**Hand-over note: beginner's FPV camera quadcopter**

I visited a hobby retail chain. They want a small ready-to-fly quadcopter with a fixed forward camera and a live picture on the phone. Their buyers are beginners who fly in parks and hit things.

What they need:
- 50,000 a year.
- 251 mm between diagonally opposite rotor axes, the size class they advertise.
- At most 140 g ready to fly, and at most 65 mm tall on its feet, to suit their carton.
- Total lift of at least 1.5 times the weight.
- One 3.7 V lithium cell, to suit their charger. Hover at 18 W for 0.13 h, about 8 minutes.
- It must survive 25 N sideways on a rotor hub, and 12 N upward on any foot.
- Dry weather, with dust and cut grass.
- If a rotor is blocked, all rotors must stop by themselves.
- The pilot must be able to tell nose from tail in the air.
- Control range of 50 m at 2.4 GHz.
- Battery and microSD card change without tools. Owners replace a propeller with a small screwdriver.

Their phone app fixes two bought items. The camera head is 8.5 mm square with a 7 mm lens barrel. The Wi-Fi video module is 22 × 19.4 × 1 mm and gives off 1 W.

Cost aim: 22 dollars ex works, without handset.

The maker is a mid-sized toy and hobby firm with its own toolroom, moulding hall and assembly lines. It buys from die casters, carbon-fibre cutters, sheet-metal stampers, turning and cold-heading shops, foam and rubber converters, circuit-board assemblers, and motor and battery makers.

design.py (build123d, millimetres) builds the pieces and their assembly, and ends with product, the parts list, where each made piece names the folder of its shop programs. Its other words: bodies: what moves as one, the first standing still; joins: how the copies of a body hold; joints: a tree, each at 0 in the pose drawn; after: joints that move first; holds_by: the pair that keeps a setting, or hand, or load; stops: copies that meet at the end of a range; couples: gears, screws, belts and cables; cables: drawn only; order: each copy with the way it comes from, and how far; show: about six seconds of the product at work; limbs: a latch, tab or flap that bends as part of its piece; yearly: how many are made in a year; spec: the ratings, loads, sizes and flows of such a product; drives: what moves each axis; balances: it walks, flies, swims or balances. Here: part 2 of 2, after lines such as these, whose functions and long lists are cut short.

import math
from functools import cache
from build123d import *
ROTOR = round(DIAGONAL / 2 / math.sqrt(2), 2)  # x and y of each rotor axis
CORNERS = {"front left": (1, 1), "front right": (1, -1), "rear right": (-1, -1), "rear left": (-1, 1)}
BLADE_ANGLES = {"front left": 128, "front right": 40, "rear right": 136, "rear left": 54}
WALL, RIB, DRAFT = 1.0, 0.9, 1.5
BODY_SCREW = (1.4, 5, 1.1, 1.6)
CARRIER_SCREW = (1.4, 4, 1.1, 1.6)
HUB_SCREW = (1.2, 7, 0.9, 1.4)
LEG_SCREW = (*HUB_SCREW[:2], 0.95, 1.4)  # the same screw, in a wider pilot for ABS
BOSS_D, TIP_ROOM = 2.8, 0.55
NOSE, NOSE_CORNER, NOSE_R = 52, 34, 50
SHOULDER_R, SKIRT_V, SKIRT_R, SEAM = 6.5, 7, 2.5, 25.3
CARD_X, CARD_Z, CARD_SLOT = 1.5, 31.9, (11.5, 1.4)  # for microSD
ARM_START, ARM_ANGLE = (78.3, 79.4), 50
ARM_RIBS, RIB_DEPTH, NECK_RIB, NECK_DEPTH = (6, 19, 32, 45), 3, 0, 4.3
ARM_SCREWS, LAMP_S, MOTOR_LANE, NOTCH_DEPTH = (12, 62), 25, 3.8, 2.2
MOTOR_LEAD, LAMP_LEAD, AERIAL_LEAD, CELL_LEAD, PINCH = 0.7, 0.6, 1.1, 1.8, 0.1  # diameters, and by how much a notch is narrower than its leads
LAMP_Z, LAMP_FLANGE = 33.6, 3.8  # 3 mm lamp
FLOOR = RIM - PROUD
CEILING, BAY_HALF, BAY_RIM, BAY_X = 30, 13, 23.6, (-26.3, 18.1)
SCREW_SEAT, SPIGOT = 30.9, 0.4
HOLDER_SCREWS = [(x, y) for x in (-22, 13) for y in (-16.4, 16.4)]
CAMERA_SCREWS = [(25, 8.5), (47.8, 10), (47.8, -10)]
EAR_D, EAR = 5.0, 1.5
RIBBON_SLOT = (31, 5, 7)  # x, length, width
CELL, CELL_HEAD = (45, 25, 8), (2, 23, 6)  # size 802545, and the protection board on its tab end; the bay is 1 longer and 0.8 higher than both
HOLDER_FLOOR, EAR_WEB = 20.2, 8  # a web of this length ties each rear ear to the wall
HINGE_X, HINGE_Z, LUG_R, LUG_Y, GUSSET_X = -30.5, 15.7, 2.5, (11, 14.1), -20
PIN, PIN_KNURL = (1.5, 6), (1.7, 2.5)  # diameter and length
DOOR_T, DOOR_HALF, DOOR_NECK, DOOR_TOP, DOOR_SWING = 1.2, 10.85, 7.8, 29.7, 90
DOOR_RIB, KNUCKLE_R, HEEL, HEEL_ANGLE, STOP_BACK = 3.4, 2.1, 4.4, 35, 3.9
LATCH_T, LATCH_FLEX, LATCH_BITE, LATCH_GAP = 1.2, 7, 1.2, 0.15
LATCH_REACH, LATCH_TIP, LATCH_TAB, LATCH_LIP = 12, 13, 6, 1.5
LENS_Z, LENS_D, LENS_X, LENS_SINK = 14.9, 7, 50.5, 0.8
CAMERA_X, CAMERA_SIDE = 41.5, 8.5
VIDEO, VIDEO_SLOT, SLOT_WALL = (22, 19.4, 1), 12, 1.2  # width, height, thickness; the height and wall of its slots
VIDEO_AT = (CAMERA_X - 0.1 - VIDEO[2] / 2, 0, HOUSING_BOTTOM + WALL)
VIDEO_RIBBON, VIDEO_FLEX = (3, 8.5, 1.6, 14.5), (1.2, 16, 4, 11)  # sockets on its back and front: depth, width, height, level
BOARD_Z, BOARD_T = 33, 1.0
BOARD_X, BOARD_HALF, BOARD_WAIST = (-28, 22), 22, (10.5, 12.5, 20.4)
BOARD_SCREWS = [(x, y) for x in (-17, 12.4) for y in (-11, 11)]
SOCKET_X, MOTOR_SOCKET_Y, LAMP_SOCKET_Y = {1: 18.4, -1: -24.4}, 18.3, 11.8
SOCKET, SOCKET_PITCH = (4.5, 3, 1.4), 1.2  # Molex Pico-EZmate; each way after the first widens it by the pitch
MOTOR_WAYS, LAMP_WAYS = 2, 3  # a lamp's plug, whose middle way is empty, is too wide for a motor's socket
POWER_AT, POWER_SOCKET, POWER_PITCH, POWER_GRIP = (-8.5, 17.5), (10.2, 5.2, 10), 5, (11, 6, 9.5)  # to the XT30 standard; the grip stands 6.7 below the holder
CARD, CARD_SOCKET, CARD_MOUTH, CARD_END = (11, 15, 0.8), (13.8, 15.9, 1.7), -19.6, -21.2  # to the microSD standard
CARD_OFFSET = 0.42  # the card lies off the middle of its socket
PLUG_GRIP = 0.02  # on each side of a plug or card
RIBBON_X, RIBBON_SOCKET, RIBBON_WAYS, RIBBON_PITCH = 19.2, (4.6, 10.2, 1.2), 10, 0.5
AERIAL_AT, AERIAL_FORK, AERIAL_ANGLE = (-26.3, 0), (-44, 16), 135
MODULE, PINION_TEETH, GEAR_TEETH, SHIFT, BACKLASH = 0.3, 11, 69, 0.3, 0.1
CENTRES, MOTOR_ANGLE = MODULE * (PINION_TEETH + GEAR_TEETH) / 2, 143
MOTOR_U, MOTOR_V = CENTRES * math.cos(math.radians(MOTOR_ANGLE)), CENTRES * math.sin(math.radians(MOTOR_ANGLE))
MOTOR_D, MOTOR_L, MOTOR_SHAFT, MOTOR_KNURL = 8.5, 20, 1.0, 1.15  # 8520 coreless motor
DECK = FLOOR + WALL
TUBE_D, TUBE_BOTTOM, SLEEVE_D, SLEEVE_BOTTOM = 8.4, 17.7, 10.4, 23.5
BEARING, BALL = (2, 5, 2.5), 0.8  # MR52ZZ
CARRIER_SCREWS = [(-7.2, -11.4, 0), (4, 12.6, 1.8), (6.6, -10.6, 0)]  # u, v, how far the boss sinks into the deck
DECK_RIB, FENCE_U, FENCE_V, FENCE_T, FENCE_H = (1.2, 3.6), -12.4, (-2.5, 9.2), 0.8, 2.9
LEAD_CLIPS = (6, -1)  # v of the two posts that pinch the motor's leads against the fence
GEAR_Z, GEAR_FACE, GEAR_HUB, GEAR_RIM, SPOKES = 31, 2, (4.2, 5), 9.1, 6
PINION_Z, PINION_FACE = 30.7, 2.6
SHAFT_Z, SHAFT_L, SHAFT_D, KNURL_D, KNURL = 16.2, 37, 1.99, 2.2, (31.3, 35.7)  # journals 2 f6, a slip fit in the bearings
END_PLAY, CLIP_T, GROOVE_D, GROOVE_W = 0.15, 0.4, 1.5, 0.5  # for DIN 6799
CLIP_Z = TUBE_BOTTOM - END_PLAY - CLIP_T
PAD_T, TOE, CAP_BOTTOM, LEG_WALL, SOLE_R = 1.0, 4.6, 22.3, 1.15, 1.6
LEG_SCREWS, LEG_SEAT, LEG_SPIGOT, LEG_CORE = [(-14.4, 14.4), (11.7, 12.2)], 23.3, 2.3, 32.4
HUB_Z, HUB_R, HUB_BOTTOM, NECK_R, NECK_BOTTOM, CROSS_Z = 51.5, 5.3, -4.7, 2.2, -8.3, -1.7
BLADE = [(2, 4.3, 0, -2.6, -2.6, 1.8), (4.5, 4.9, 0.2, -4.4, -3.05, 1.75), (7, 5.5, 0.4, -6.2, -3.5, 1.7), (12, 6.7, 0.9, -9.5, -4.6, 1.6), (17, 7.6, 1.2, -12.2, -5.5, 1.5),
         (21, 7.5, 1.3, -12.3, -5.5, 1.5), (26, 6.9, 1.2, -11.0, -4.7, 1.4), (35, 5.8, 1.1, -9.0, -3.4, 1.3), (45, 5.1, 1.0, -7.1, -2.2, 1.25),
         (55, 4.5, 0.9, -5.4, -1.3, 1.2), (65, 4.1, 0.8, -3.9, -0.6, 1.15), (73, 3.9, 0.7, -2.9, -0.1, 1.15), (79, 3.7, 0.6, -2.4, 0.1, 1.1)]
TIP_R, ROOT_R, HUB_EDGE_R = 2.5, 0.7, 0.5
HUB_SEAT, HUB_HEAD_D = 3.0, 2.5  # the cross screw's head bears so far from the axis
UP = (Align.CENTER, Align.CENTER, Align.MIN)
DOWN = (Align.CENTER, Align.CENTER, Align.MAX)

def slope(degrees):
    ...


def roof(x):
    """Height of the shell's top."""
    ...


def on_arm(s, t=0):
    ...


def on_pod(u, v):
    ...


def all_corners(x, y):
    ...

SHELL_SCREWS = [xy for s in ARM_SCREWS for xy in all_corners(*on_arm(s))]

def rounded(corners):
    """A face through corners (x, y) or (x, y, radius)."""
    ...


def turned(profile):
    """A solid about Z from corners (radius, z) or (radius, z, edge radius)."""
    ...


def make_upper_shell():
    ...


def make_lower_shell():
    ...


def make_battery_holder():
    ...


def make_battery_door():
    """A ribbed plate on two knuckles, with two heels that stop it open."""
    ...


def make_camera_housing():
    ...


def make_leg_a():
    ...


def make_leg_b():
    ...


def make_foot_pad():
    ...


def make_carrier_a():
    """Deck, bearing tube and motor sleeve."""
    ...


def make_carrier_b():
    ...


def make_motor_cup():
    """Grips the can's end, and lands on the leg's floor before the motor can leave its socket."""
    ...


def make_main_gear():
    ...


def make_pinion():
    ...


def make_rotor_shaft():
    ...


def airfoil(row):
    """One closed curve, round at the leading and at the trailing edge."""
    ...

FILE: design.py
def blade():
    with BuildPart() as solid:
        loft([airfoil(row) for row in BLADE])
        tip, lead = BLADE[-1][:2]
        with BuildSketch():  # the tip's leading corner is rounded
            add(rounded([(tip - 6, lead + 2), (tip - 6, lead + 0.3), (tip - 1.6, lead + 0.3, TIP_R), (tip + 0.4, -lead), (tip + 2, -lead), (tip + 2, lead + 2)]))
        extrude(amount=5, both=True, mode=Mode.SUBTRACT)
    return solid.part


def cross_bore(reach=HUB_R + 1):
    """Counterbore, clearance and pilot for the cross screw, which enters from -Y."""
    head, clear, bite, end = HUB_HEAD_D / 2, HUB_SCREW[3] / 2, HUB_SCREW[2] / 2, HUB_SEAT - HUB_SCREW[1] - TIP_ROOM
    bore = turned([(0, end), (bite, end), (bite, 0), (clear, 0), (clear, HUB_SEAT), (head, HUB_SEAT), (head, reach), (0, reach)])
    return bore.moved(Location((0, 0, CROSS_Z), (90, 0, 0)))


@cache
def make_propeller_ccw():
    bore, top = SHAFT_D / 2 + 0.04, SHAFT_Z + SHAFT_L - HUB_Z
    with BuildPart() as propeller:
        with BuildSketch(Plane.YZ) as hub:
            with BuildLine():
                Polyline((0, HUB_R), (0, NECK_BOTTOM), (NECK_R - 0.05, NECK_BOTTOM), (NECK_R, HUB_BOTTOM), (HUB_R - 0.1, HUB_BOTTOM))
                TangentArc((HUB_R, 0), (HUB_R - 0.1, HUB_BOTTOM), tangent=(0, -1))
                RadiusArc((HUB_R, 0), (0, HUB_R), -HUB_R)
            make_face()
            fillet(hub.vertices().sort_by_distance((HUB_R, HUB_BOTTOM, 0))[0], HUB_EDGE_R)
        revolve(axis=Axis.Z)
        with PolarLocations(0, 2):
            add(blade())
        fillet(propeller.edges(Select.NEW), ROOT_R)
        with BuildSketch(Plane.XY.offset(HUB_BOTTOM - 0.1)):  # coring
            Circle(HUB_R - 1.2)
            Rectangle(2 * NECK_R + 0.3, 2 * HUB_R, mode=Mode.SUBTRACT)
        extrude(amount=5.8, taper=1, mode=Mode.SUBTRACT)
        add(turned([(0, NECK_BOTTOM - 1), (bore + 0.25, NECK_BOTTOM - 1), (bore + 0.25, NECK_BOTTOM), (bore, NECK_BOTTOM + 0.4), (bore, top), (0, top)]), mode=Mode.SUBTRACT)
        add(cross_bore(), mode=Mode.SUBTRACT)
    return propeller.part


@cache
def make_propeller_cw():
    with BuildPart() as propeller:
        add(make_propeller_ccw())
        mirror(about=Plane.YZ, mode=Mode.REPLACE)
    return propeller.part


def board_outline():
    near, far, waist = BOARD_WAIST
    half = [(BOARD_X[1], BOARD_HALF), (far, BOARD_HALF), (near, waist), (-near, waist), (-far, BOARD_HALF), (BOARD_X[0], BOARD_HALF)]
    return half + [(x, -y) for x, y in reversed(half)]


def make_flight_board():
    with BuildPart() as board:
        with BuildSketch():
            Polygon(*board_outline(), align=None)
            with Locations(*BOARD_SCREWS):
                Circle(BODY_SCREW[3] / 2, mode=Mode.SUBTRACT)
        extrude(amount=BOARD_T)
    return board.part


# ---- Bought parts
def make_motor_can():
    """Can, bearing tube, magnet and end cap; the front face is at z = 0."""
    r, bore = MOTOR_D / 2, MOTOR_SHAFT / 2 + 0.01
    with BuildPart() as can:
        add(turned([(0, -MOTOR_L), (r, -MOTOR_L, 0.3), (r, 0, 0.4), (bore, 0), (bore, -15.5), (3.1, -15.5), (3.1, -2.5), (1.3, -2.5), (1.3, -0.8), (r - 0.45, -0.8),
                    (r - 0.45, 1.4 - MOTOR_L), (0, 1.4 - MOTOR_L)]))
    return can.part


def make_motor_rotor():
    """Shaft with its knurled end, commutator and cup winding."""
    r = MOTOR_SHAFT / 2
    with BuildPart() as rotor:
        add(turned([(0, -18.5), (0.9, -18.5), (0.9, -16.8), (3.65, -16.8), (3.65, -2), (3.25, -2), (3.25, -15.7), (r, -15.7), (r, 3.8), (r - 0.15, 4), (0, 4)]))
        with BuildSketch(Plane.XY.offset(PINION_Z - FLOOR + 0.4)):
            RegularPolygon(MOTOR_KNURL / 2, 4)
        extrude(amount=PINION_FACE - 0.6)
    return rotor.part


def ball_track(play):
    return Solid.make_torus(sum(BEARING[:2]) / 4, BALL / 2 + play, Plane.XY.offset(BEARING[2] / 2))


def make_outer_ring():
    r, w = BEARING[1] / 2, BEARING[2]
    with BuildPart() as ring:
        add(turned([(1.6, 0.2), (r - 0.45, 0.2), (r - 0.45, 0), (r, 0, 0.1), (r, w, 0.1), (r - 0.45, w), (r - 0.45, w - 0.2), (1.6, w - 0.2)]))
        add(ball_track(0))
    return ring.part


def make_inner_ring():
    with BuildPart() as ring:
        Cylinder(1.55, BEARING[2], align=UP)
        Cylinder(BEARING[0] / 2, BEARING[2], align=UP, mode=Mode.SUBTRACT)
        add(ball_track(0.02), mode=Mode.SUBTRACT)
    return ring.part


def make_clip():
    with BuildPart() as clip:
        with BuildSketch():
            Circle(2)
            Circle(GROOVE_D / 2, mode=Mode.SUBTRACT)
            Polygon((0, -0.64), (0.6, -0.64), (2.1, -1.1), (2.1, 1.1), (0.6, 0.64), (0, 0.64), align=None, mode=Mode.SUBTRACT)
        extrude(amount=CLIP_T)
    return clip.part


def make_screw(size):
    d, length = size[:2]
    head, high = 0.95 * d, 0.83 * d
    with BuildPart() as screw:
        add(turned([(0, -length), (0.1 * d, -length), (d / 2, 0.8 * d - length), (d / 2, 0), (head, 0), (head, 0.48 * d), (0.66 * d, high), (0, high)]))
        with Locations((0, 0, high)):
            for turn in (0, 90):
                Box(d, 0.22 * d, 0.5 * d, rotation=(0, 0, turn), align=DOWN, mode=Mode.SUBTRACT)
    return screw.part


def make_hinge_pin():
    with BuildPart() as dowel:
        Cylinder(PIN[0] / 2, PIN[1], align=UP)
        chamfer(dowel.edges().filter_by(GeomType.CIRCLE), 0.15)
        with BuildSketch(Plane.XY.offset(0.15)):
            RegularPolygon(PIN_KNURL[0] / 2, 6)
        extrude(amount=PIN_KNURL[1] - 0.15)
    return dowel.part


def make_lamp():
    """Looks down; the back of its flange is at z = 0."""
    with BuildPart() as lamp:
        add(turned([(0, -5), (1.5, -5, 1.45), (1.5, -1), (LAMP_FLANGE / 2, -1), (LAMP_FLANGE / 2, 0), (0, 0)]))
        with GridLocations(1, 2, 1, 2):
            Box(0.5, 0.5, 2, align=UP)
    return lamp.part


def make_camera():
    """Looks along Z from its back."""
    r, length = LENS_D / 2, LENS_X - CAMERA_X
    with BuildPart() as camera:
        Box(CAMERA_SIDE, CAMERA_SIDE, 4.5, align=UP)
        add(turned([(0, 4), (r + 0.4, 4), (r + 0.4, length - 1.45), (r, length - 1.45), (r, length, 0.3), (r - 0.8, length), (1.7, length - 0.7), (1.0, length - 0.4, 3), (0, length - 0.3)]))
    return camera.part


def make_video_board():
    """Stands on z = 0, with its shield can and ribbon socket toward -X, and the socket for the camera's flex toward +X, mouth up."""
    with BuildPart() as board:
        Box(VIDEO[2], *VIDEO[:2], align=UP)
        with Locations((-VIDEO[2] / 2, 0, 2)):
            Box(2.2, 15, 11, align=(Align.MAX, Align.CENTER, Align.MIN))
        with Locations((-VIDEO[2] / 2, 0, VIDEO_RIBBON[3])):
            Box(*VIDEO_RIBBON[:3], align=(Align.MAX, Align.CENTER, Align.MIN))
        with Locations((VIDEO[2] / 2, 0, VIDEO_FLEX[3])):
            Box(*VIDEO_FLEX[:3], align=(Align.MIN, Align.CENTER, Align.MIN))
    return board.part


def make_cell():
    """The pouch, with its taped protection board toward -X."""
    with BuildPart() as cell:
        Box(*CELL, align=UP)
        fillet(cell.edges(), 1.5)
        with Locations((-CELL[0] / 2 - CELL_HEAD[0], 0, CELL[2] / 2)):
            Box(CELL_HEAD[0] + 1.5, *CELL_HEAD[1:], align=(Align.MIN, Align.CENTER, Align.CENTER))
    return cell.part


def way_span(ways):
    """From a plug's first way to its last."""
    return SOCKET_PITCH * (ways - 1)


def make_socket(ways):
    """Hangs from z = 0; its plug goes in from below, and the wires leave toward +X."""
    width = SOCKET[1] + way_span(ways)
    with BuildPart() as socket:
        Box(SOCKET[0], width, SOCKET[2], align=DOWN)
        with Locations((0.3, 0, -0.3)):
            Box(SOCKET[0] - 1.6, width - 1, 2, align=DOWN, mode=Mode.SUBTRACT)
        with Locations((SOCKET[0] / 2, 0, -0.3)):
            Box(2, width - 1.9, 2, align=DOWN, mode=Mode.SUBTRACT)
    return socket.part


def make_plug(ways):
    width = SOCKET[1] + way_span(ways)
    with BuildPart() as plug:
        with Locations((0.3, 0, -0.3)):
            Box(SOCKET[0] - 1.6, width - 1 + 2 * PLUG_GRIP, 1.25, align=DOWN)
        with Locations((SOCKET[0] / 2, 0, -0.3)):
            Box(1, width - 1.9, 1.25, align=(Align.MAX, Align.CENTER, Align.MAX))
    return plug.part


def keyed(inset):
    """The XT30 section, with two cut corners at its minus end as its key."""
    x, y, cut = POWER_SOCKET[0] / 2 - inset, POWER_SOCKET[1] / 2 - inset, 1.3 - inset / 2
    return rounded([(cut - x, -y), (x, -y), (x, y), (cut - x, y), (-x, y - cut), (-x, cut - y)])


def make_power_socket():
    with BuildPart() as socket:
        with BuildSketch():
            add(keyed(0))
        extrude(amount=-POWER_SOCKET[2])
        with BuildSketch(Plane.XY.offset(-POWER_SOCKET[2])):
            add(keyed(0.6))
        extrude(amount=5, mode=Mode.SUBTRACT)
    return socket.part


def make_power_plug():
    """Its leads leave the grooved grip toward -X."""
    with BuildPart() as plug:
        Box(*POWER_GRIP, align=DOWN)
        fillet(plug.edges().filter_by(Axis.Z), 1)
        with Locations(*[(0, side * POWER_GRIP[1] / 2, 1.5 * k - POWER_GRIP[2]) for side in (-1, 1) for k in (1, 2, 3)]):
            Box(POWER_GRIP[0], 0.8, 0.7, mode=Mode.SUBTRACT)
        with BuildSketch():
            add(keyed(0.6 - PLUG_GRIP))
        extrude(amount=5)
    return plug.part


def make_card_socket():
    """Hangs from z = 0 with its mouth at y = 0, toward -Y."""
    with BuildPart() as socket:
        Box(*CARD_SOCKET, align=(Align.CENTER, Align.MIN, Align.MAX))
        with Locations((CARD_OFFSET, 0, CARD_Z - BOARD_Z)):
            Box(CARD[0], CARD[1] + CARD_END - CARD_MOUTH, CARD[2] - 2 * PLUG_GRIP, align=(Align.CENTER, Align.MIN, Align.CENTER), mode=Mode.SUBTRACT)
    return socket.part


def make_card():
    with BuildPart() as card:
        Box(*CARD, align=(Align.CENTER, Align.MIN, Align.CENTER))
    return card.part


def make_ribbon_socket():
    with BuildPart() as socket:
        Box(*RIBBON_SOCKET, align=DOWN)
    return socket.part


# ---- Places
def at_corner(corner, u, v, z, turn=0):
    """A place in a pod; turn is an angle from +u toward +v."""
    sx, sy = CORNERS[corner]
    way = math.degrees(math.atan2(sy * math.sin(math.radians(turn)), sx * math.cos(math.radians(turn))))
    return Location((sx * (ROTOR + u), sy * (ROTOR + v), z), way)


def at_rotor(corner, z):
    return Location(at_corner(corner, 0, 0, z).position, BLADE_ANGLES[corner])


def from_below(x, y, z):
    return Location((x, y, z), (180, 0, 0))


def at_socket(corner, y):
    sx, sy = CORNERS[corner]
    return Location((SOCKET_X[sx], sy * y, BOARD_Z), 90 - 90 * sx)


HAND_A, HAND_B = ("front left", "rear right"), ("front right", "rear left")  # A turns clockwise, B anticlockwise
BEARING_Z = (TUBE_BOTTOM, DECK - BEARING[2])
SCREW_SIDE = {"front left": 180, "front right": 180, "rear right": 180, "rear left": 0}  # turns each hub's screw to its side
CELL_AT = (BAY_X[1] - 0.2 - CELL[0] / 2, 0, HOLDER_FLOOR + WALL)


def at_hub(corner, z=HUB_Z):
    return at_rotor(corner, z) * Rot(0, 0, SCREW_SIDE[corner])


if __name__ == "__main__":
    body_screw, carrier_screw, leg_screw, hub_screw = (make_screw(size) for size in (BODY_SCREW, CARRIER_SCREW, LEG_SCREW, HUB_SCREW))
    pad, cup, gear, pinion, shaft, clip = make_foot_pad(), make_motor_cup(), make_main_gear(), make_pinion(), make_rotor_shaft(), make_clip()
    can, armature, outer_ring, inner_ring = make_motor_can(), make_motor_rotor(), make_outer_ring(), make_inner_ring()
    lamp, hinge_pin = make_lamp(), make_hinge_pin()
    socket, plug, lamp_socket, lamp_plug = make_socket(MOTOR_WAYS), make_plug(MOTOR_WAYS), make_socket(LAMP_WAYS), make_plug(LAMP_WAYS)
    lamp_places = [Location((x, y, LAMP_Z), math.degrees(math.atan2(y * slope(ARM_ANGLE) / abs(y), x / abs(x)))) for x, y in all_corners(*on_arm(LAMP_S))]
    assembly = Compound(children=[
        Location() * make_upper_shell(),  # Upper shell-1
        Location() * make_lower_shell(),  # Lower shell-1
        Location() * make_battery_holder(),  # Battery holder-1
        Location() * make_battery_door(),  # Battery door-1
        Location() * make_camera_housing(),  # Camera housing-1
        *[at_corner(c, 0, 0, 0) * make_leg_a() for c in HAND_A],  # Leg A
        *[at_corner(c, 0, 0, 0) * make_leg_b() for c in HAND_B],  # Leg B
        *[at_corner(c, 0, 0, 0) * (Location() if c in HAND_A else from_below(0, 0, PAD_T)) * pad for c in CORNERS],  # Foot pad
        *[at_corner(c, 0, 0, 0) * make_carrier_a() for c in HAND_A],  # Carrier A
        *[at_corner(c, 0, 0, 0) * make_carrier_b() for c in HAND_B],  # Carrier B
        *[at_corner(c, MOTOR_U, MOTOR_V, FLOOR) * can for c in HAND_A],  # Motor CCW
        *[at_corner(c, MOTOR_U, MOTOR_V, FLOOR) * can for c in HAND_B],  # Motor CW
        *[at_corner(c, MOTOR_U, MOTOR_V, FLOOR) * armature for c in HAND_A],  # Motor rotor CCW
        *[at_corner(c, MOTOR_U, MOTOR_V, FLOOR) * armature for c in HAND_B],  # Motor rotor CW
        *[at_corner(c, MOTOR_U, MOTOR_V, 0, 90) * Rot(0, 0, -90) * cup for c in CORNERS],  # Motor cup
        *[at_corner(c, MOTOR_U, MOTOR_V, PINION_Z, MOTOR_ANGLE + 180) * pinion for c in CORNERS],  # Pinion
        *[at_corner(c, 0, 0, GEAR_Z, MOTOR_ANGLE + 180 / GEAR_TEETH) * gear for c in CORNERS],  # Main gear
        *[at_hub(c, SHAFT_Z) * shaft for c in CORNERS],  # Rotor shaft
        *[at_corner(c, 0, 0, z) * outer_ring for c in CORNERS for z in BEARING_Z],  # Bearing outer ring
        *[at_corner(c, 0, 0, z) * inner_ring for c in CORNERS for z in BEARING_Z],  # Bearing inner ring
        *[at_corner(c, 0, 0, CLIP_Z, 180) * clip for c in CORNERS],  # E-clip
        at_hub("front left") * make_propeller_cw(),  # Black propeller CW-1
        at_hub("front right") * make_propeller_ccw(),  # Black propeller CCW-1
        at_hub("rear right") * make_propeller_cw(),  # White propeller CW-1
        at_hub("rear left") * make_propeller_ccw(),  # White propeller CCW-1
        *[at_hub(c) * Location((0, -HUB_SEAT, CROSS_Z), (90, 0, 0)) * hub_screw for c in CORNERS],  # Hub screw
        *[at_corner(c, u, v, FLOOR - sunk) * Rot(180, 0, 0) * carrier_screw for c in CORNERS for u, v, sunk in CARRIER_SCREWS],  # Carrier screw
        *[at_corner(c, u, v, LEG_SEAT) * Rot(180, 0, 0) * leg_screw for c in CORNERS for u, v in LEG_SCREWS],  # Leg screw
        *[from_below(x, y, SCREW_SEAT) * body_screw for x, y in SHELL_SCREWS],  # Shell screw
        *[from_below(x, y, BOARD_Z) * body_screw for x, y in BOARD_SCREWS],  # Board screw
        *[from_below(x, y, BAY_RIM - EAR) * body_screw for x, y in HOLDER_SCREWS],  # Holder screw
        *[from_below(x, y, CEILING - EAR) * body_screw for x, y in CAMERA_SCREWS],  # Camera screw
        *[Location((HINGE_X, side * LUG_Y[1], HINGE_Z), (90 * side, 0, 0)) * hinge_pin for side in (1, -1)],  # Hinge pin
        *[place * lamp for place in lamp_places[:2]],  # White lamp
        *[place * lamp for place in lamp_places[2:]],  # Red lamp
        from_below(0, 0, BOARD_Z + BOARD_T) * make_flight_board(),  # Flight board-1
        *[at_socket(c, MOTOR_SOCKET_Y) * socket for c in CORNERS],  # Arm socket
        *[at_socket(c, MOTOR_SOCKET_Y) * plug for c in CORNERS],  # Arm plug
        *[at_socket(c, LAMP_SOCKET_Y) * lamp_socket for c in CORNERS],  # Lamp socket
        *[at_socket(c, LAMP_SOCKET_Y) * lamp_plug for c in CORNERS],  # Lamp plug
        Location((*POWER_AT, BOARD_Z)) * make_power_socket(),  # Battery socket-1
        Location((*POWER_AT, BOARD_Z - POWER_SOCKET[2])) * make_power_plug(),  # Battery plug-1
        Location((CARD_X - CARD_OFFSET, CARD_MOUTH, BOARD_Z)) * make_card_socket(),  # Card socket-1
        Location((CARD_X, CARD_END, CARD_Z)) * make_card(),  # Memory card-1
        Location((RIBBON_X, 0, BOARD_Z)) * make_ribbon_socket(),  # Ribbon socket-1
        Location((CAMERA_X, 0, LENS_Z), (0, 90, 0)) * make_camera(),  # Camera-1
        Location(VIDEO_AT) * make_video_board(),  # Video board-1
        Location(CELL_AT) * make_cell(),  # Battery-1
    ])

WHITE, BLACK = "#e2e7ec plastic", "#17181b plastic"


def moulded(folder, material, finish):
    return {"folder": folder, "material": material, "finish": finish}


def tapping(size):
    return {"bought": f"TAPPING {size[0]}x{size[1]}", "finish": "blackened steel"}


def motor(sense, grams):
    return {"bought": f"coreless DC motor 8520, 3.7 V 2 A, knurled shaft, {sense}", "finish": "nickel steel", "material": "steel", "grams": grams}


def bought(name, finish, material, grams):
    return {"bought": name, "finish": finish, "material": material, "grams": grams}


def copies(name, count):
    return [f"{name}-{k + 1}" for k in range(count)]


def drive_copies(corner):
    """The names of one corner's copies."""
    k, in_a = list(CORNERS).index(corner) + 1, corner in HAND_A
    hand, pair = "A" if in_a else "B", (HAND_A if in_a else HAND_B).index(corner) + 1
    motor_sense, rotor_sense = ("CCW", "CW") if in_a else ("CW", "CCW")
    names = {n: f"{n}-{k}" for n in ("Foot pad", "Motor cup", "Pinion", "Main gear", "Rotor shaft", "E-clip", "Hub screw")}
    counts = {"Bearing outer ring": len(BEARING_Z), "Bearing inner ring": len(BEARING_Z), "Carrier screw": len(CARRIER_SCREWS), "Leg screw": len(LEG_SCREWS)}
    names |= {n: copies(n, count * k)[-count:] for n, count in counts.items()}
    names |= {n: f"{n} {hand}-{pair}" for n in ("Leg", "Carrier")} | {n: f"{n} {motor_sense}-{pair}" for n in ("Motor", "Motor rotor")}
    return names | {"Propeller": f"{'Black' if 'front' in corner else 'White'} propeller {rotor_sense}-1", "Lamp": f"{'White' if k < 3 else 'Red'} lamp-{(k - 1) % 2 + 1}"}


DRIVES = {corner: drive_copies(corner) for corner in CORNERS}
ABOVE, BELOW = [0, 0, 1], [0, 0, -1]


def put(names, way=None, travel=None):
    return {"put": [names] if isinstance(names, str) else names} | ({"from": way, "travel": travel} if way else {})


def every(name):
    return [c for d in DRIVES.values() for c in ([d[name]] if isinstance(d[name], str) else d[name])]


def drive_steps(corner):
    d, sx = DRIVES[corner], CORNERS[corner][0]
    lower, upper = zip(d["Bearing outer ring"], d["Bearing inner ring"])
    return [{"group": f"{corner} motor", "steps": [put([d["Motor"], d["Motor rotor"]]), put(d["Pinion"], ABOVE, 8), put(d["Motor cup"], BELOW, 8)]},
            {"group": f"{corner} shaft", "steps": [put(d["Rotor shaft"]), put(d["Main gear"], ABOVE, 26)]},
            {"group": f"{corner} drive", "steps": [put(d["Carrier"]), put(list(lower), BELOW, 6), put(list(upper), ABOVE, 6), put(f"@{corner} shaft", ABOVE, 20),
                                                   put(d["E-clip"], [sx, 0, 0], 8), put(f"@{corner} motor", BELOW, 20)]}]


def hub_screw_way(corner):
    turn = math.radians(BLADE_ANGLES[corner] + SCREW_SIDE[corner])
    return [math.sin(turn), -math.cos(turn), 0]


def lead(d, finish, points):
    return {"d": d, "finish": finish, "through": [["frame", *p] for p in points]}


def arm_leads(corner):
    """Two leads from the motor and two from the lamp to their plugs. Each plus lead, red or white, ends on way 1 of its keyed plug."""
    sx, sy = CORNERS[corner]
    inward = (-math.cos(math.radians(ARM_ANGLE)), -math.sin(math.radians(ARM_ANGLE)), 0)
    mouth, plug_z, clip_u = abs(SOCKET_X[sx]) + SOCKET[0] / 2, BOARD_Z - 0.9, FENCE_U - FENCE_T / 2 - MOTOR_LEAD + PINCH / 2
    along = lambda s, t, z=None: ((*on_arm(s, t), z or roof(on_arm(s)[0]) - WALL - RIB_DEPTH / 2), inward)
    way_1 = sx * sy  # the sockets are turned, not mirrored: way 1 lies outboard front left and rear right, inboard at the other two
    leads = []
    for side, motor_colour, lamp_colour in zip((way_1, -way_1), ("white", "black") if corner in HAND_A else ("red", "blue"), ("red", "black")):
        gap, lamp_gap = side * (MOTOR_LEAD - PINCH) / 2, side * (LAMP_LEAD - PINCH) / 2
        u, v, end = MOTOR_U - side * 0.4, MOTOR_V, FLOOR - MOTOR_L
        motor_way = [((*on_pod(u, v + 1.8), end), BELOW), ((*on_pod(u, v + 4), end - 2.3), (0, 1, 0)), ((*on_pod(u, v + 6.2), end), ABOVE), ((*on_pod(u, v + 6.2), FLOOR - 1), ABOVE),
                     ((*on_pod(-12.4 - gap / 2, 11.6 + gap), DECK + 2 + gap), (-0.6, -0.8, 0)), *[((*on_pod(clip_u - gap, clip), DECK + FENCE_H / 2), (0, -1, 0)) for clip in LEAD_CLIPS],
                     along(NECK_RIB, MOTOR_LANE + gap, DECK + 2), *[along(s, MOTOR_LANE + gap) for s in ARM_RIBS], along(ARM_SCREWS[1], MOTOR_LANE + gap, BOARD_Z + 1.5),
                     ((mouth, MOTOR_SOCKET_Y + side * way_span(MOTOR_WAYS) / 2, plug_z), (-1, 0, 0))]
        lamp_way = [((*on_arm(LAMP_S + 0.25, side * 0.7), LAMP_Z + 1.5), inward), *[along(s, lamp_gap) for s in ARM_RIBS if s > LAMP_S], along(ARM_SCREWS[1], gap - MOTOR_LANE, BOARD_Z + 1.5),
                    ((mouth, LAMP_SOCKET_Y + side * way_span(LAMP_WAYS) / 2, plug_z), (-1, 0, 0))]
        for d, colour, way in ((MOTOR_LEAD, motor_colour, motor_way), (LAMP_LEAD, lamp_colour, lamp_way)):
            leads.append(lead(d, f"{colour} plastic", [[[sx * a, sy * b, c] for a, b, c in p] for p in way]))
    return leads


def battery_lead(side, colour):
    """From the end of the protection board, out between door and bay wall, and along the holder's side to the plug."""
    x, z, apart = CELL_AT[0] - (CELL[0] + CELL_HEAD[0]) / 2, CELL_AT[2] + CELL[2] / 2, side * (CELL_LEAD + 0.1) / 2
    grip_x, grip_z = POWER_AT[0] - POWER_GRIP[0] / 2, BOARD_Z - POWER_SOCKET[2] - POWER_GRIP[2] + 3
    return lead(CELL_LEAD, f"{colour} rubber", [([x, CELL_HEAD[1] / 2, z + apart], [0, 1, 0]), ([x, POWER_AT[1] - 0.5, z + apart - 0.3], [0, 1, -0.2]), ([x + 0.5, POWER_AT[1] + 5 + apart, z - 5], [0.3, 0, -1]),
                                                ([x + 6, POWER_AT[1] + 2, grip_z + apart], [0.85, -0.5, 0]), ([grip_x, POWER_AT[1], grip_z + apart], [1, 0, 0])])


def ribbon_core(y):
    """60 long: 47 of it stand out of the lower shell, and fold into the nose as the belly closes."""
    start, height, upper, lower = RIBBON_X + RIBBON_SOCKET[0] / 2, BOARD_Z - RIBBON_SOCKET[2] / 2, roof(NOSE) - WALL - 1, CEILING + WALL + 1
    fold, slot, socket_z = NOSE - 7, RIBBON_SLOT[0], VIDEO_AT[2] + VIDEO_RIBBON[3] + VIDEO_RIBBON[2] / 2
    way = [(start, height, 1, 0), (slot, upper, 1, 0), (fold, upper, 1, 0), (fold + 2.3, (upper + lower) / 2, 0, -1), (fold, lower, -1, 0), (slot + 2.5, lower, -1, 0),
           (slot, CEILING - 0.5, 0, -1), (slot + 3, socket_z, 1, 0), (VIDEO_AT[0] - VIDEO[2] / 2 - VIDEO_RIBBON[0], socket_z, 1, 0)]
    return lead(0.4, "white plastic", [([x, y, z], [dx, 0, dz]) for x, z, dx, dz in way])

def camera_flex():
    """The camera's own flex tail loops forward and enters its socket from above, through the housing's open top."""
    x, top, mouth = VIDEO_AT[0] + (VIDEO[2] + VIDEO_FLEX[0]) / 2, LENS_Z + CAMERA_SIDE / 2, VIDEO_AT[2] + VIDEO_FLEX[3] + VIDEO_FLEX[2]
    way = [(x, top, 0, 1), (x + 2, top + 1.4, 1, 0), (x + 5, mouth - 1, 0, 1), (x + 2.5, mouth + 3, -1, 0), (x, mouth, 0, -1)]
    return lead(0.2, "orange plastic", [([x, 0, z], [dx, 0, dz]) for x, z, dx, dz in way])


def aerial():
    (x, y), way = AERIAL_FORK, [math.cos(math.radians(AERIAL_ANGLE)), math.sin(math.radians(AERIAL_ANGLE)), 0]
    z = roof(x) - WALL - RIB_DEPTH / 2
    return lead(AERIAL_LEAD, "grey plastic", [([*AERIAL_AT, BOARD_Z + BOARD_T], ABOVE), ([AERIAL_AT[0] - 3.2, 1.5, z + 0.7], way), ([x, y, z], way), ([x + 5 * way[0], y + 5 * way[1], z], way)])


RATIO = GEAR_TEETH / PINION_TEETH
RATED_TORQUE, PEAK_TORQUE, TOP_RPM, THRUST = 0.0068, 0.010, 5350, 0.53  # at each rotor, in N m and N
LANDING, KNOCK = 12, 25  # newtons on each foot in a hard landing, and on a hub that meets a wall
LATCH_ROOT = [HINGE_X - DOOR_T / 2, 0, DOOR_TOP - LATCH_T / 2]
ARM_SOCKETS, ARM_PLUGS = ([*copies(f"Arm {half}", 4), *copies(f"Lamp {half}", 4)] for half in ("socket", "plug"))
BOARD_PARTS = [*ARM_SOCKETS, "Battery socket-1", "Card socket-1", "Ribbon socket-1"]


def spin(turns):
    """All four rotors, each in its own sense; turns in the order of CORNERS."""
    return {f"{c} rotor": 360 * n * (-1 if c in HAND_A else 1) for c, n in zip(CORNERS, turns)}


product = {
    "name": "Sync 251 FPV camera quadcopter",
    "yearly": 50000,
    "pieces": {
        "Upper shell": moulded("upper_shell", "ABS", WHITE),
        "Lower shell": moulded("lower_shell", "ABS", BLACK),
        "Battery holder": moulded("battery_holder", "ABS", BLACK),
        "Battery door": moulded("battery_door", "ABS", BLACK),
        "Camera housing": moulded("camera_housing", "ABS", BLACK),
        "Leg A": moulded("leg_a", "ABS", WHITE),
        "Leg B": moulded("leg_b", "ABS", WHITE),
        "Foot pad": {"folder": "foot_pad", "material": "rubber EPDM", "finish": "black rubber"},
        "Carrier A": moulded("carrier_a", "PA6", BLACK),
        "Carrier B": moulded("carrier_b", "PA6", BLACK),
        "Motor cup": moulded("motor_cup", "PA6", "#e8eae6 plastic"),
        "Pinion": moulded("pinion", "PA6", "white plastic"),
        "Main gear": moulded("main_gear", "acetal (POM)", BLACK),
        "Rotor shaft": {"folder": "rotor_shaft", "material": "stainless steel 420", "finish": "stainless steel"},
        "Black propeller CW": moulded("propeller_cw", "PP", BLACK),
        "Black propeller CCW": moulded("propeller_ccw", "PP", BLACK),
        "White propeller CW": moulded("propeller_cw", "PP", "#dfe0f0 plastic"),
        "White propeller CCW": moulded("propeller_ccw", "PP", "#dfe0f0 plastic"),
        "Flight board": {"folder": "flight_board", "material": "FR4", "finish": "blue"},
        "Motor CW": motor("clockwise", 4.1),
        "Motor rotor CW": motor("clockwise", 0.8),
        "Motor CCW": motor("anticlockwise", 4.1),
        "Motor rotor CCW": motor("anticlockwise", 0.8),
        "Bearing outer ring": bought("ball bearing MR52ZZ 2 x 5 x 2.5", "steel", "steel", 0.13),
        "Bearing inner ring": bought("ball bearing MR52ZZ 2 x 5 x 2.5", "steel", "steel", 0.06),
        "E-clip": {"bought": f"DIN6799 {GROOVE_D}"},
        "Hub screw": tapping(HUB_SCREW),
        "Leg screw": tapping(LEG_SCREW),
        "Carrier screw": tapping(CARRIER_SCREW),
        **{f"{where} screw": tapping(BODY_SCREW) for where in ("Shell", "Board", "Holder", "Camera")},
        "Hinge pin": bought(f"knurled pin {PIN[0]} x {PIN[1]}", "blackened steel", "steel", 0.07),
        "White lamp": bought("white LED lamp 3 mm, 3 V 10 mA", "clear", "epoxy", 0.1),
        "Red lamp": bought("red LED lamp 3 mm, 2 V 10 mA", "red plastic", "epoxy", 0.1),
        "Arm socket": bought("Molex Pico-EZmate 78171-0002 socket, 2 ways, 3 A", "#e8e2d0 plastic", "plastic", 0.04),
        "Arm plug": bought("Molex Pico-EZmate 78172-0002 keyed plug, 2 ways, 3 A", "black plastic", "plastic", 0.02),
        "Lamp socket": bought("Molex Pico-EZmate 78171-0003 socket, 3 ways, 2 A", "#e8e2d0 plastic", "plastic", 0.05),
        "Lamp plug": bought("Molex Pico-EZmate 78172-0003 keyed plug, 3 ways, 2 A", "black plastic", "plastic", 0.03),
        "Battery socket": bought("XT30UPB-M keyed battery socket, 2 poles, 15 A, 30 A peak", "yellow plastic", "plastic", 0.8),
        "Battery plug": bought("XT30 keyed battery plug with moulded angle grip, 2 poles, 15 A, 30 A peak", "black plastic", "plastic", 1.3),
        "Card socket": bought("microSD push-push socket Hirose DM3AT", "steel", "steel", 0.5),
        "Memory card": bought("microSD card", "black plastic", "plastic", 0.25),
        "Ribbon socket": bought("FFC socket, 10 ways, 0.5 mm pitch", "#e8e2d0 plastic", "plastic", 0.1),
        "Camera": bought("720p camera head with 7 mm lens and 24-way flex tail", "black glossy plastic", "plastic", 1.0),
        "Video board": bought("Wi-Fi video module with printed aerial, 3.7 V 1 W", "green plastic", "FR4", 2.8),
        "Battery": bought("LiPo pouch cell 802545, 47 long with its protection board, which reads its own thermistor; 3.7 V 750 mAh 25C", "aluminium", "lithium polymer", 19),
    },
    "bodies": {
        "frame": ["Upper shell-1"],
        **{f"{c} propeller": [d["Propeller"], d["Hub screw"], d["Rotor shaft"], d["Main gear"], d["E-clip"], *d["Bearing inner ring"]] for c, d in DRIVES.items()},
        **{f"{c} armature": [d["Motor rotor"], d["Pinion"]] for c, d in DRIVES.items()},
        "door": ["Battery door-1"],
    },
    "joins": [
        *[j for d in DRIVES.values() for j in (
            [d["Pinion"], d["Motor rotor"], "press"], [d["Main gear"], d["Rotor shaft"], "press"], [d["Motor"], d["Carrier"], "press"], [d["Motor cup"], d["Motor"], "press"],
            *[[ring, d["Carrier"], "press"] for ring in d["Bearing outer ring"]], [d["Foot pad"], d["Leg"], "glue"], [d["Lamp"], "Upper shell-1", "press"])],
        *[[p, "Battery holder-1", "press"] for p in copies("Hinge pin", 2)],
        *[[p, "Camera housing-1", "press"] for p in ("Camera-1", "Video board-1")],
        *[[p, "Flight board-1", "solder"] for p in BOARD_PARTS],
        # Plugs hold by their contact springs and a friction lock, the card by its socket's push-push catch
        *[[p, s, "press"] for p, s in zip(ARM_PLUGS, ARM_SOCKETS)],
        ["Battery plug-1", "Battery socket-1", "press"],
        ["Memory card-1", "Card socket-1", "press"],
    ],
    "joints": [
        *[{"name": f"{c} rotor", "type": "hinge", "on": "frame", "moves": f"{c} propeller", "at": list(at_corner(c, 0, 0, DECK).position), "axis": ABOVE} for c in CORNERS],
        *[{"name": f"{c} motor", "type": "hinge", "on": "frame", "moves": f"{c} armature", "at": list(at_corner(c, MOTOR_U, MOTOR_V, FLOOR).position), "axis": ABOVE} for c in CORNERS],
        {"name": "door", "type": "hinge", "on": "frame", "moves": "door", "at": [HINGE_X, 0, HINGE_Z], "axis": [0, -1, 0], "range": [0, DOOR_SWING],
         "after": {"latch": LATCH_FLEX}, "holds_by": ["latch", "Lower shell-1"]},
    ],
    "limbs": [{"name": "latch", "of": "Battery door-1", "box": [[LATCH_ROOT[0] - LATCH_TIP - LATCH_LIP - 1, -DOOR_HALF, DOOR_TOP - LATCH_TAB - 1], [HINGE_X - KNUCKLE_R, DOOR_HALF, CEILING + 2]],
               "at": LATCH_ROOT, "axis": [0, -1, 0], "range": [0, LATCH_FLEX]}],
    "stops": [{"joint": "door", "at": at, "between": ["Battery door-1", "Battery holder-1"]} for at in (0, DOOR_SWING)],
    "couples": [{"follows": f"{c} motor", "drive": f"{c} rotor", "ratio": -RATIO, "between": [d["Pinion"], d["Main gear"]]} for c, d in DRIVES.items()],
    # Each motor gives 1.2 mN m at 2 A and 33,600 rpm; 69 to 11 at 90% makes 6.8 mN m at 5,350 rpm, and 10 mN m at 3 A.
    "drives": [{"joint": f"{c} rotor", "by": [d["Motor"], d["Motor rotor"]], "rated": RATED_TORQUE, "peak": PEAK_TORQUE, "speed": TOP_RPM * 6, "brake": False} for c, d in DRIVES.items()],
    "balances": True,
    # Battery rail: the cell, 3.7 V, 8.5 A at full power and 12.5 A at the drives' peak, by two 20 AWG leads and the 15 A keyed plug to J1 and the 15 A fuse F1. Pulling that plug cuts all drives.
    # Logic rail: 3 V, up to 140 mA, from U5 behind its own fuse F2, for the controller U1, motion sensor U2, barometer U3, receiver U4, amplifiers U6 to U9 and the memory card.
    # Motors: 2 A each, 3 A peak, from the battery rail, switched by Q1 to Q4 with freewheel diodes, by two 28 AWG leads each from J2 to J5.
    # U1 reads each motor's current from the shunts R17 to R20 through the amplifiers U6 to U9, at 0.5 V an ampere.
    # It holds each to 3 A by the pulse width, and stops all four if one stays at that limit for half a second.
    # Lamps: 10 mA each from the battery rail, switched by Q5 and Q6, by two 30 AWG leads each from the outer ways of the three-way sockets J6 to J9.
    # Video board: 0.3 A from the battery rail through Q7, with serial and card lines, by the flat cable from J10. The camera reaches it by its flex tail.
    # U1 turns Q7 off after 90 s with the rotors still, so that the module stays under 85 C on the ground; a stick turns it on again.
    # Aerial: a quarter-wave wire from the receiver's pad, pressed into a fork in the tail. There are no brakes or encoders.
    "cables": [
        *[c for corner in CORNERS for c in arm_leads(corner)],
        battery_lead(-1, "black"), battery_lead(1, "red"),
        *[ribbon_core(RIBBON_PITCH * (k - (RIBBON_WAYS - 1) / 2)) for k in range(RIBBON_WAYS)],
        camera_flex(), aerial(),
    ],
    "order": [
        *[step for corner in CORNERS for step in drive_steps(corner)],  # each motor's leads are pressed into the carrier's two clips on the bench
        {"group": "electronics", "steps": [put("Flight board-1"), put(BOARD_PARTS, BELOW, 6)]},
        # The flat cable is plugged into the video board before that goes into its slots, and the camera's flex afterwards.
        {"group": "camera", "steps": [put("Camera housing-1"), {"put": ["Camera-1"], "path": [[-2.2, 0, 0], [0, 0, 22]]}, put("Video board-1", ABOVE, 22)]},
        {"group": "belly", "steps": [put("Lower shell-1"), put("@camera", BELOW, 12), put(copies("Camera screw", 3), BELOW, 26), put("Battery holder-1", BELOW, 12), put(copies("Holder screw", 4), BELOW, 12)]},
        put("Upper shell-1"),
        *[put(f"@{corner} drive", BELOW, 32) for corner in CORNERS],
        put(every("Carrier screw"), BELOW, 12),
        put(every("Lamp"), BELOW, 12),
        put("@electronics", BELOW, 18),
        put(copies("Board screw", 4), BELOW, 14),
        put(ARM_PLUGS, BELOW, 14),  # then leads and aerial are pressed into their notches
        put("@belly", BELOW, 40),  # the flat cable is plugged into J10 while the belly is still this far off
        put(copies("Shell screw", 8), BELOW, 12),
        put(every("Leg"), BELOW, 28),
        put(every("Leg screw"), BELOW, 12),
        put(every("Foot pad"), BELOW, 5),
        put(every("Propeller"), ABOVE, 16),
        *[put(d["Hub screw"], hub_screw_way(c), 12) for c, d in DRIVES.items()],
        put("Memory card-1", [0, -1, 0], 18),
        put("Battery-1", [-1, 0, 0], 70),
        {"put": ["Battery door-1"], "path": [[0, 0, -1.8], [-5, 0, 0], [0, 0, -18]]},
        put("Hinge pin-1", [0, 1, 0], 8),
        put("Hinge pin-2", [0, -1, 0], 8),
        put("Battery plug-1", BELOW, 12),
    ],
    "show": [{"light": True, "seconds": 0.5}, {"move": spin((1, 1, 1, 1)), "seconds": 1},
             *[{"move": spin(turns), "seconds": 1.2, "steady": True} for turns in ((5, 5, 5, 5), (8, 8, 10, 10), (11, 13, 15, 13), (16, 16, 20, 16))]],
    "spec": {"grams": 120, "size": [None, None, 57], "volts": 3.7, "watts": 18, "run_hours": 0.13,  # mass, and power in hover, are estimates
             "loads": [{"on": "Black propeller CW-1", "newtons": THRUST, "way": ABOVE, "at": [ROTOR, ROTOR, HUB_Z]},
                       {"joint": "front left rotor", "newton_metres": PEAK_TORQUE},
                       {"on": "Rotor shaft-1", "newtons": KNOCK, "way": [-1, 0, 0], "at": [ROTOR, ROTOR, HUB_Z + CROSS_Z]},
                       {"on": "Leg A-1", "newtons": LANDING, "way": ABOVE, "at": [*on_pod(MOTOR_U, SKIRT_V), PAD_T]}]},
}
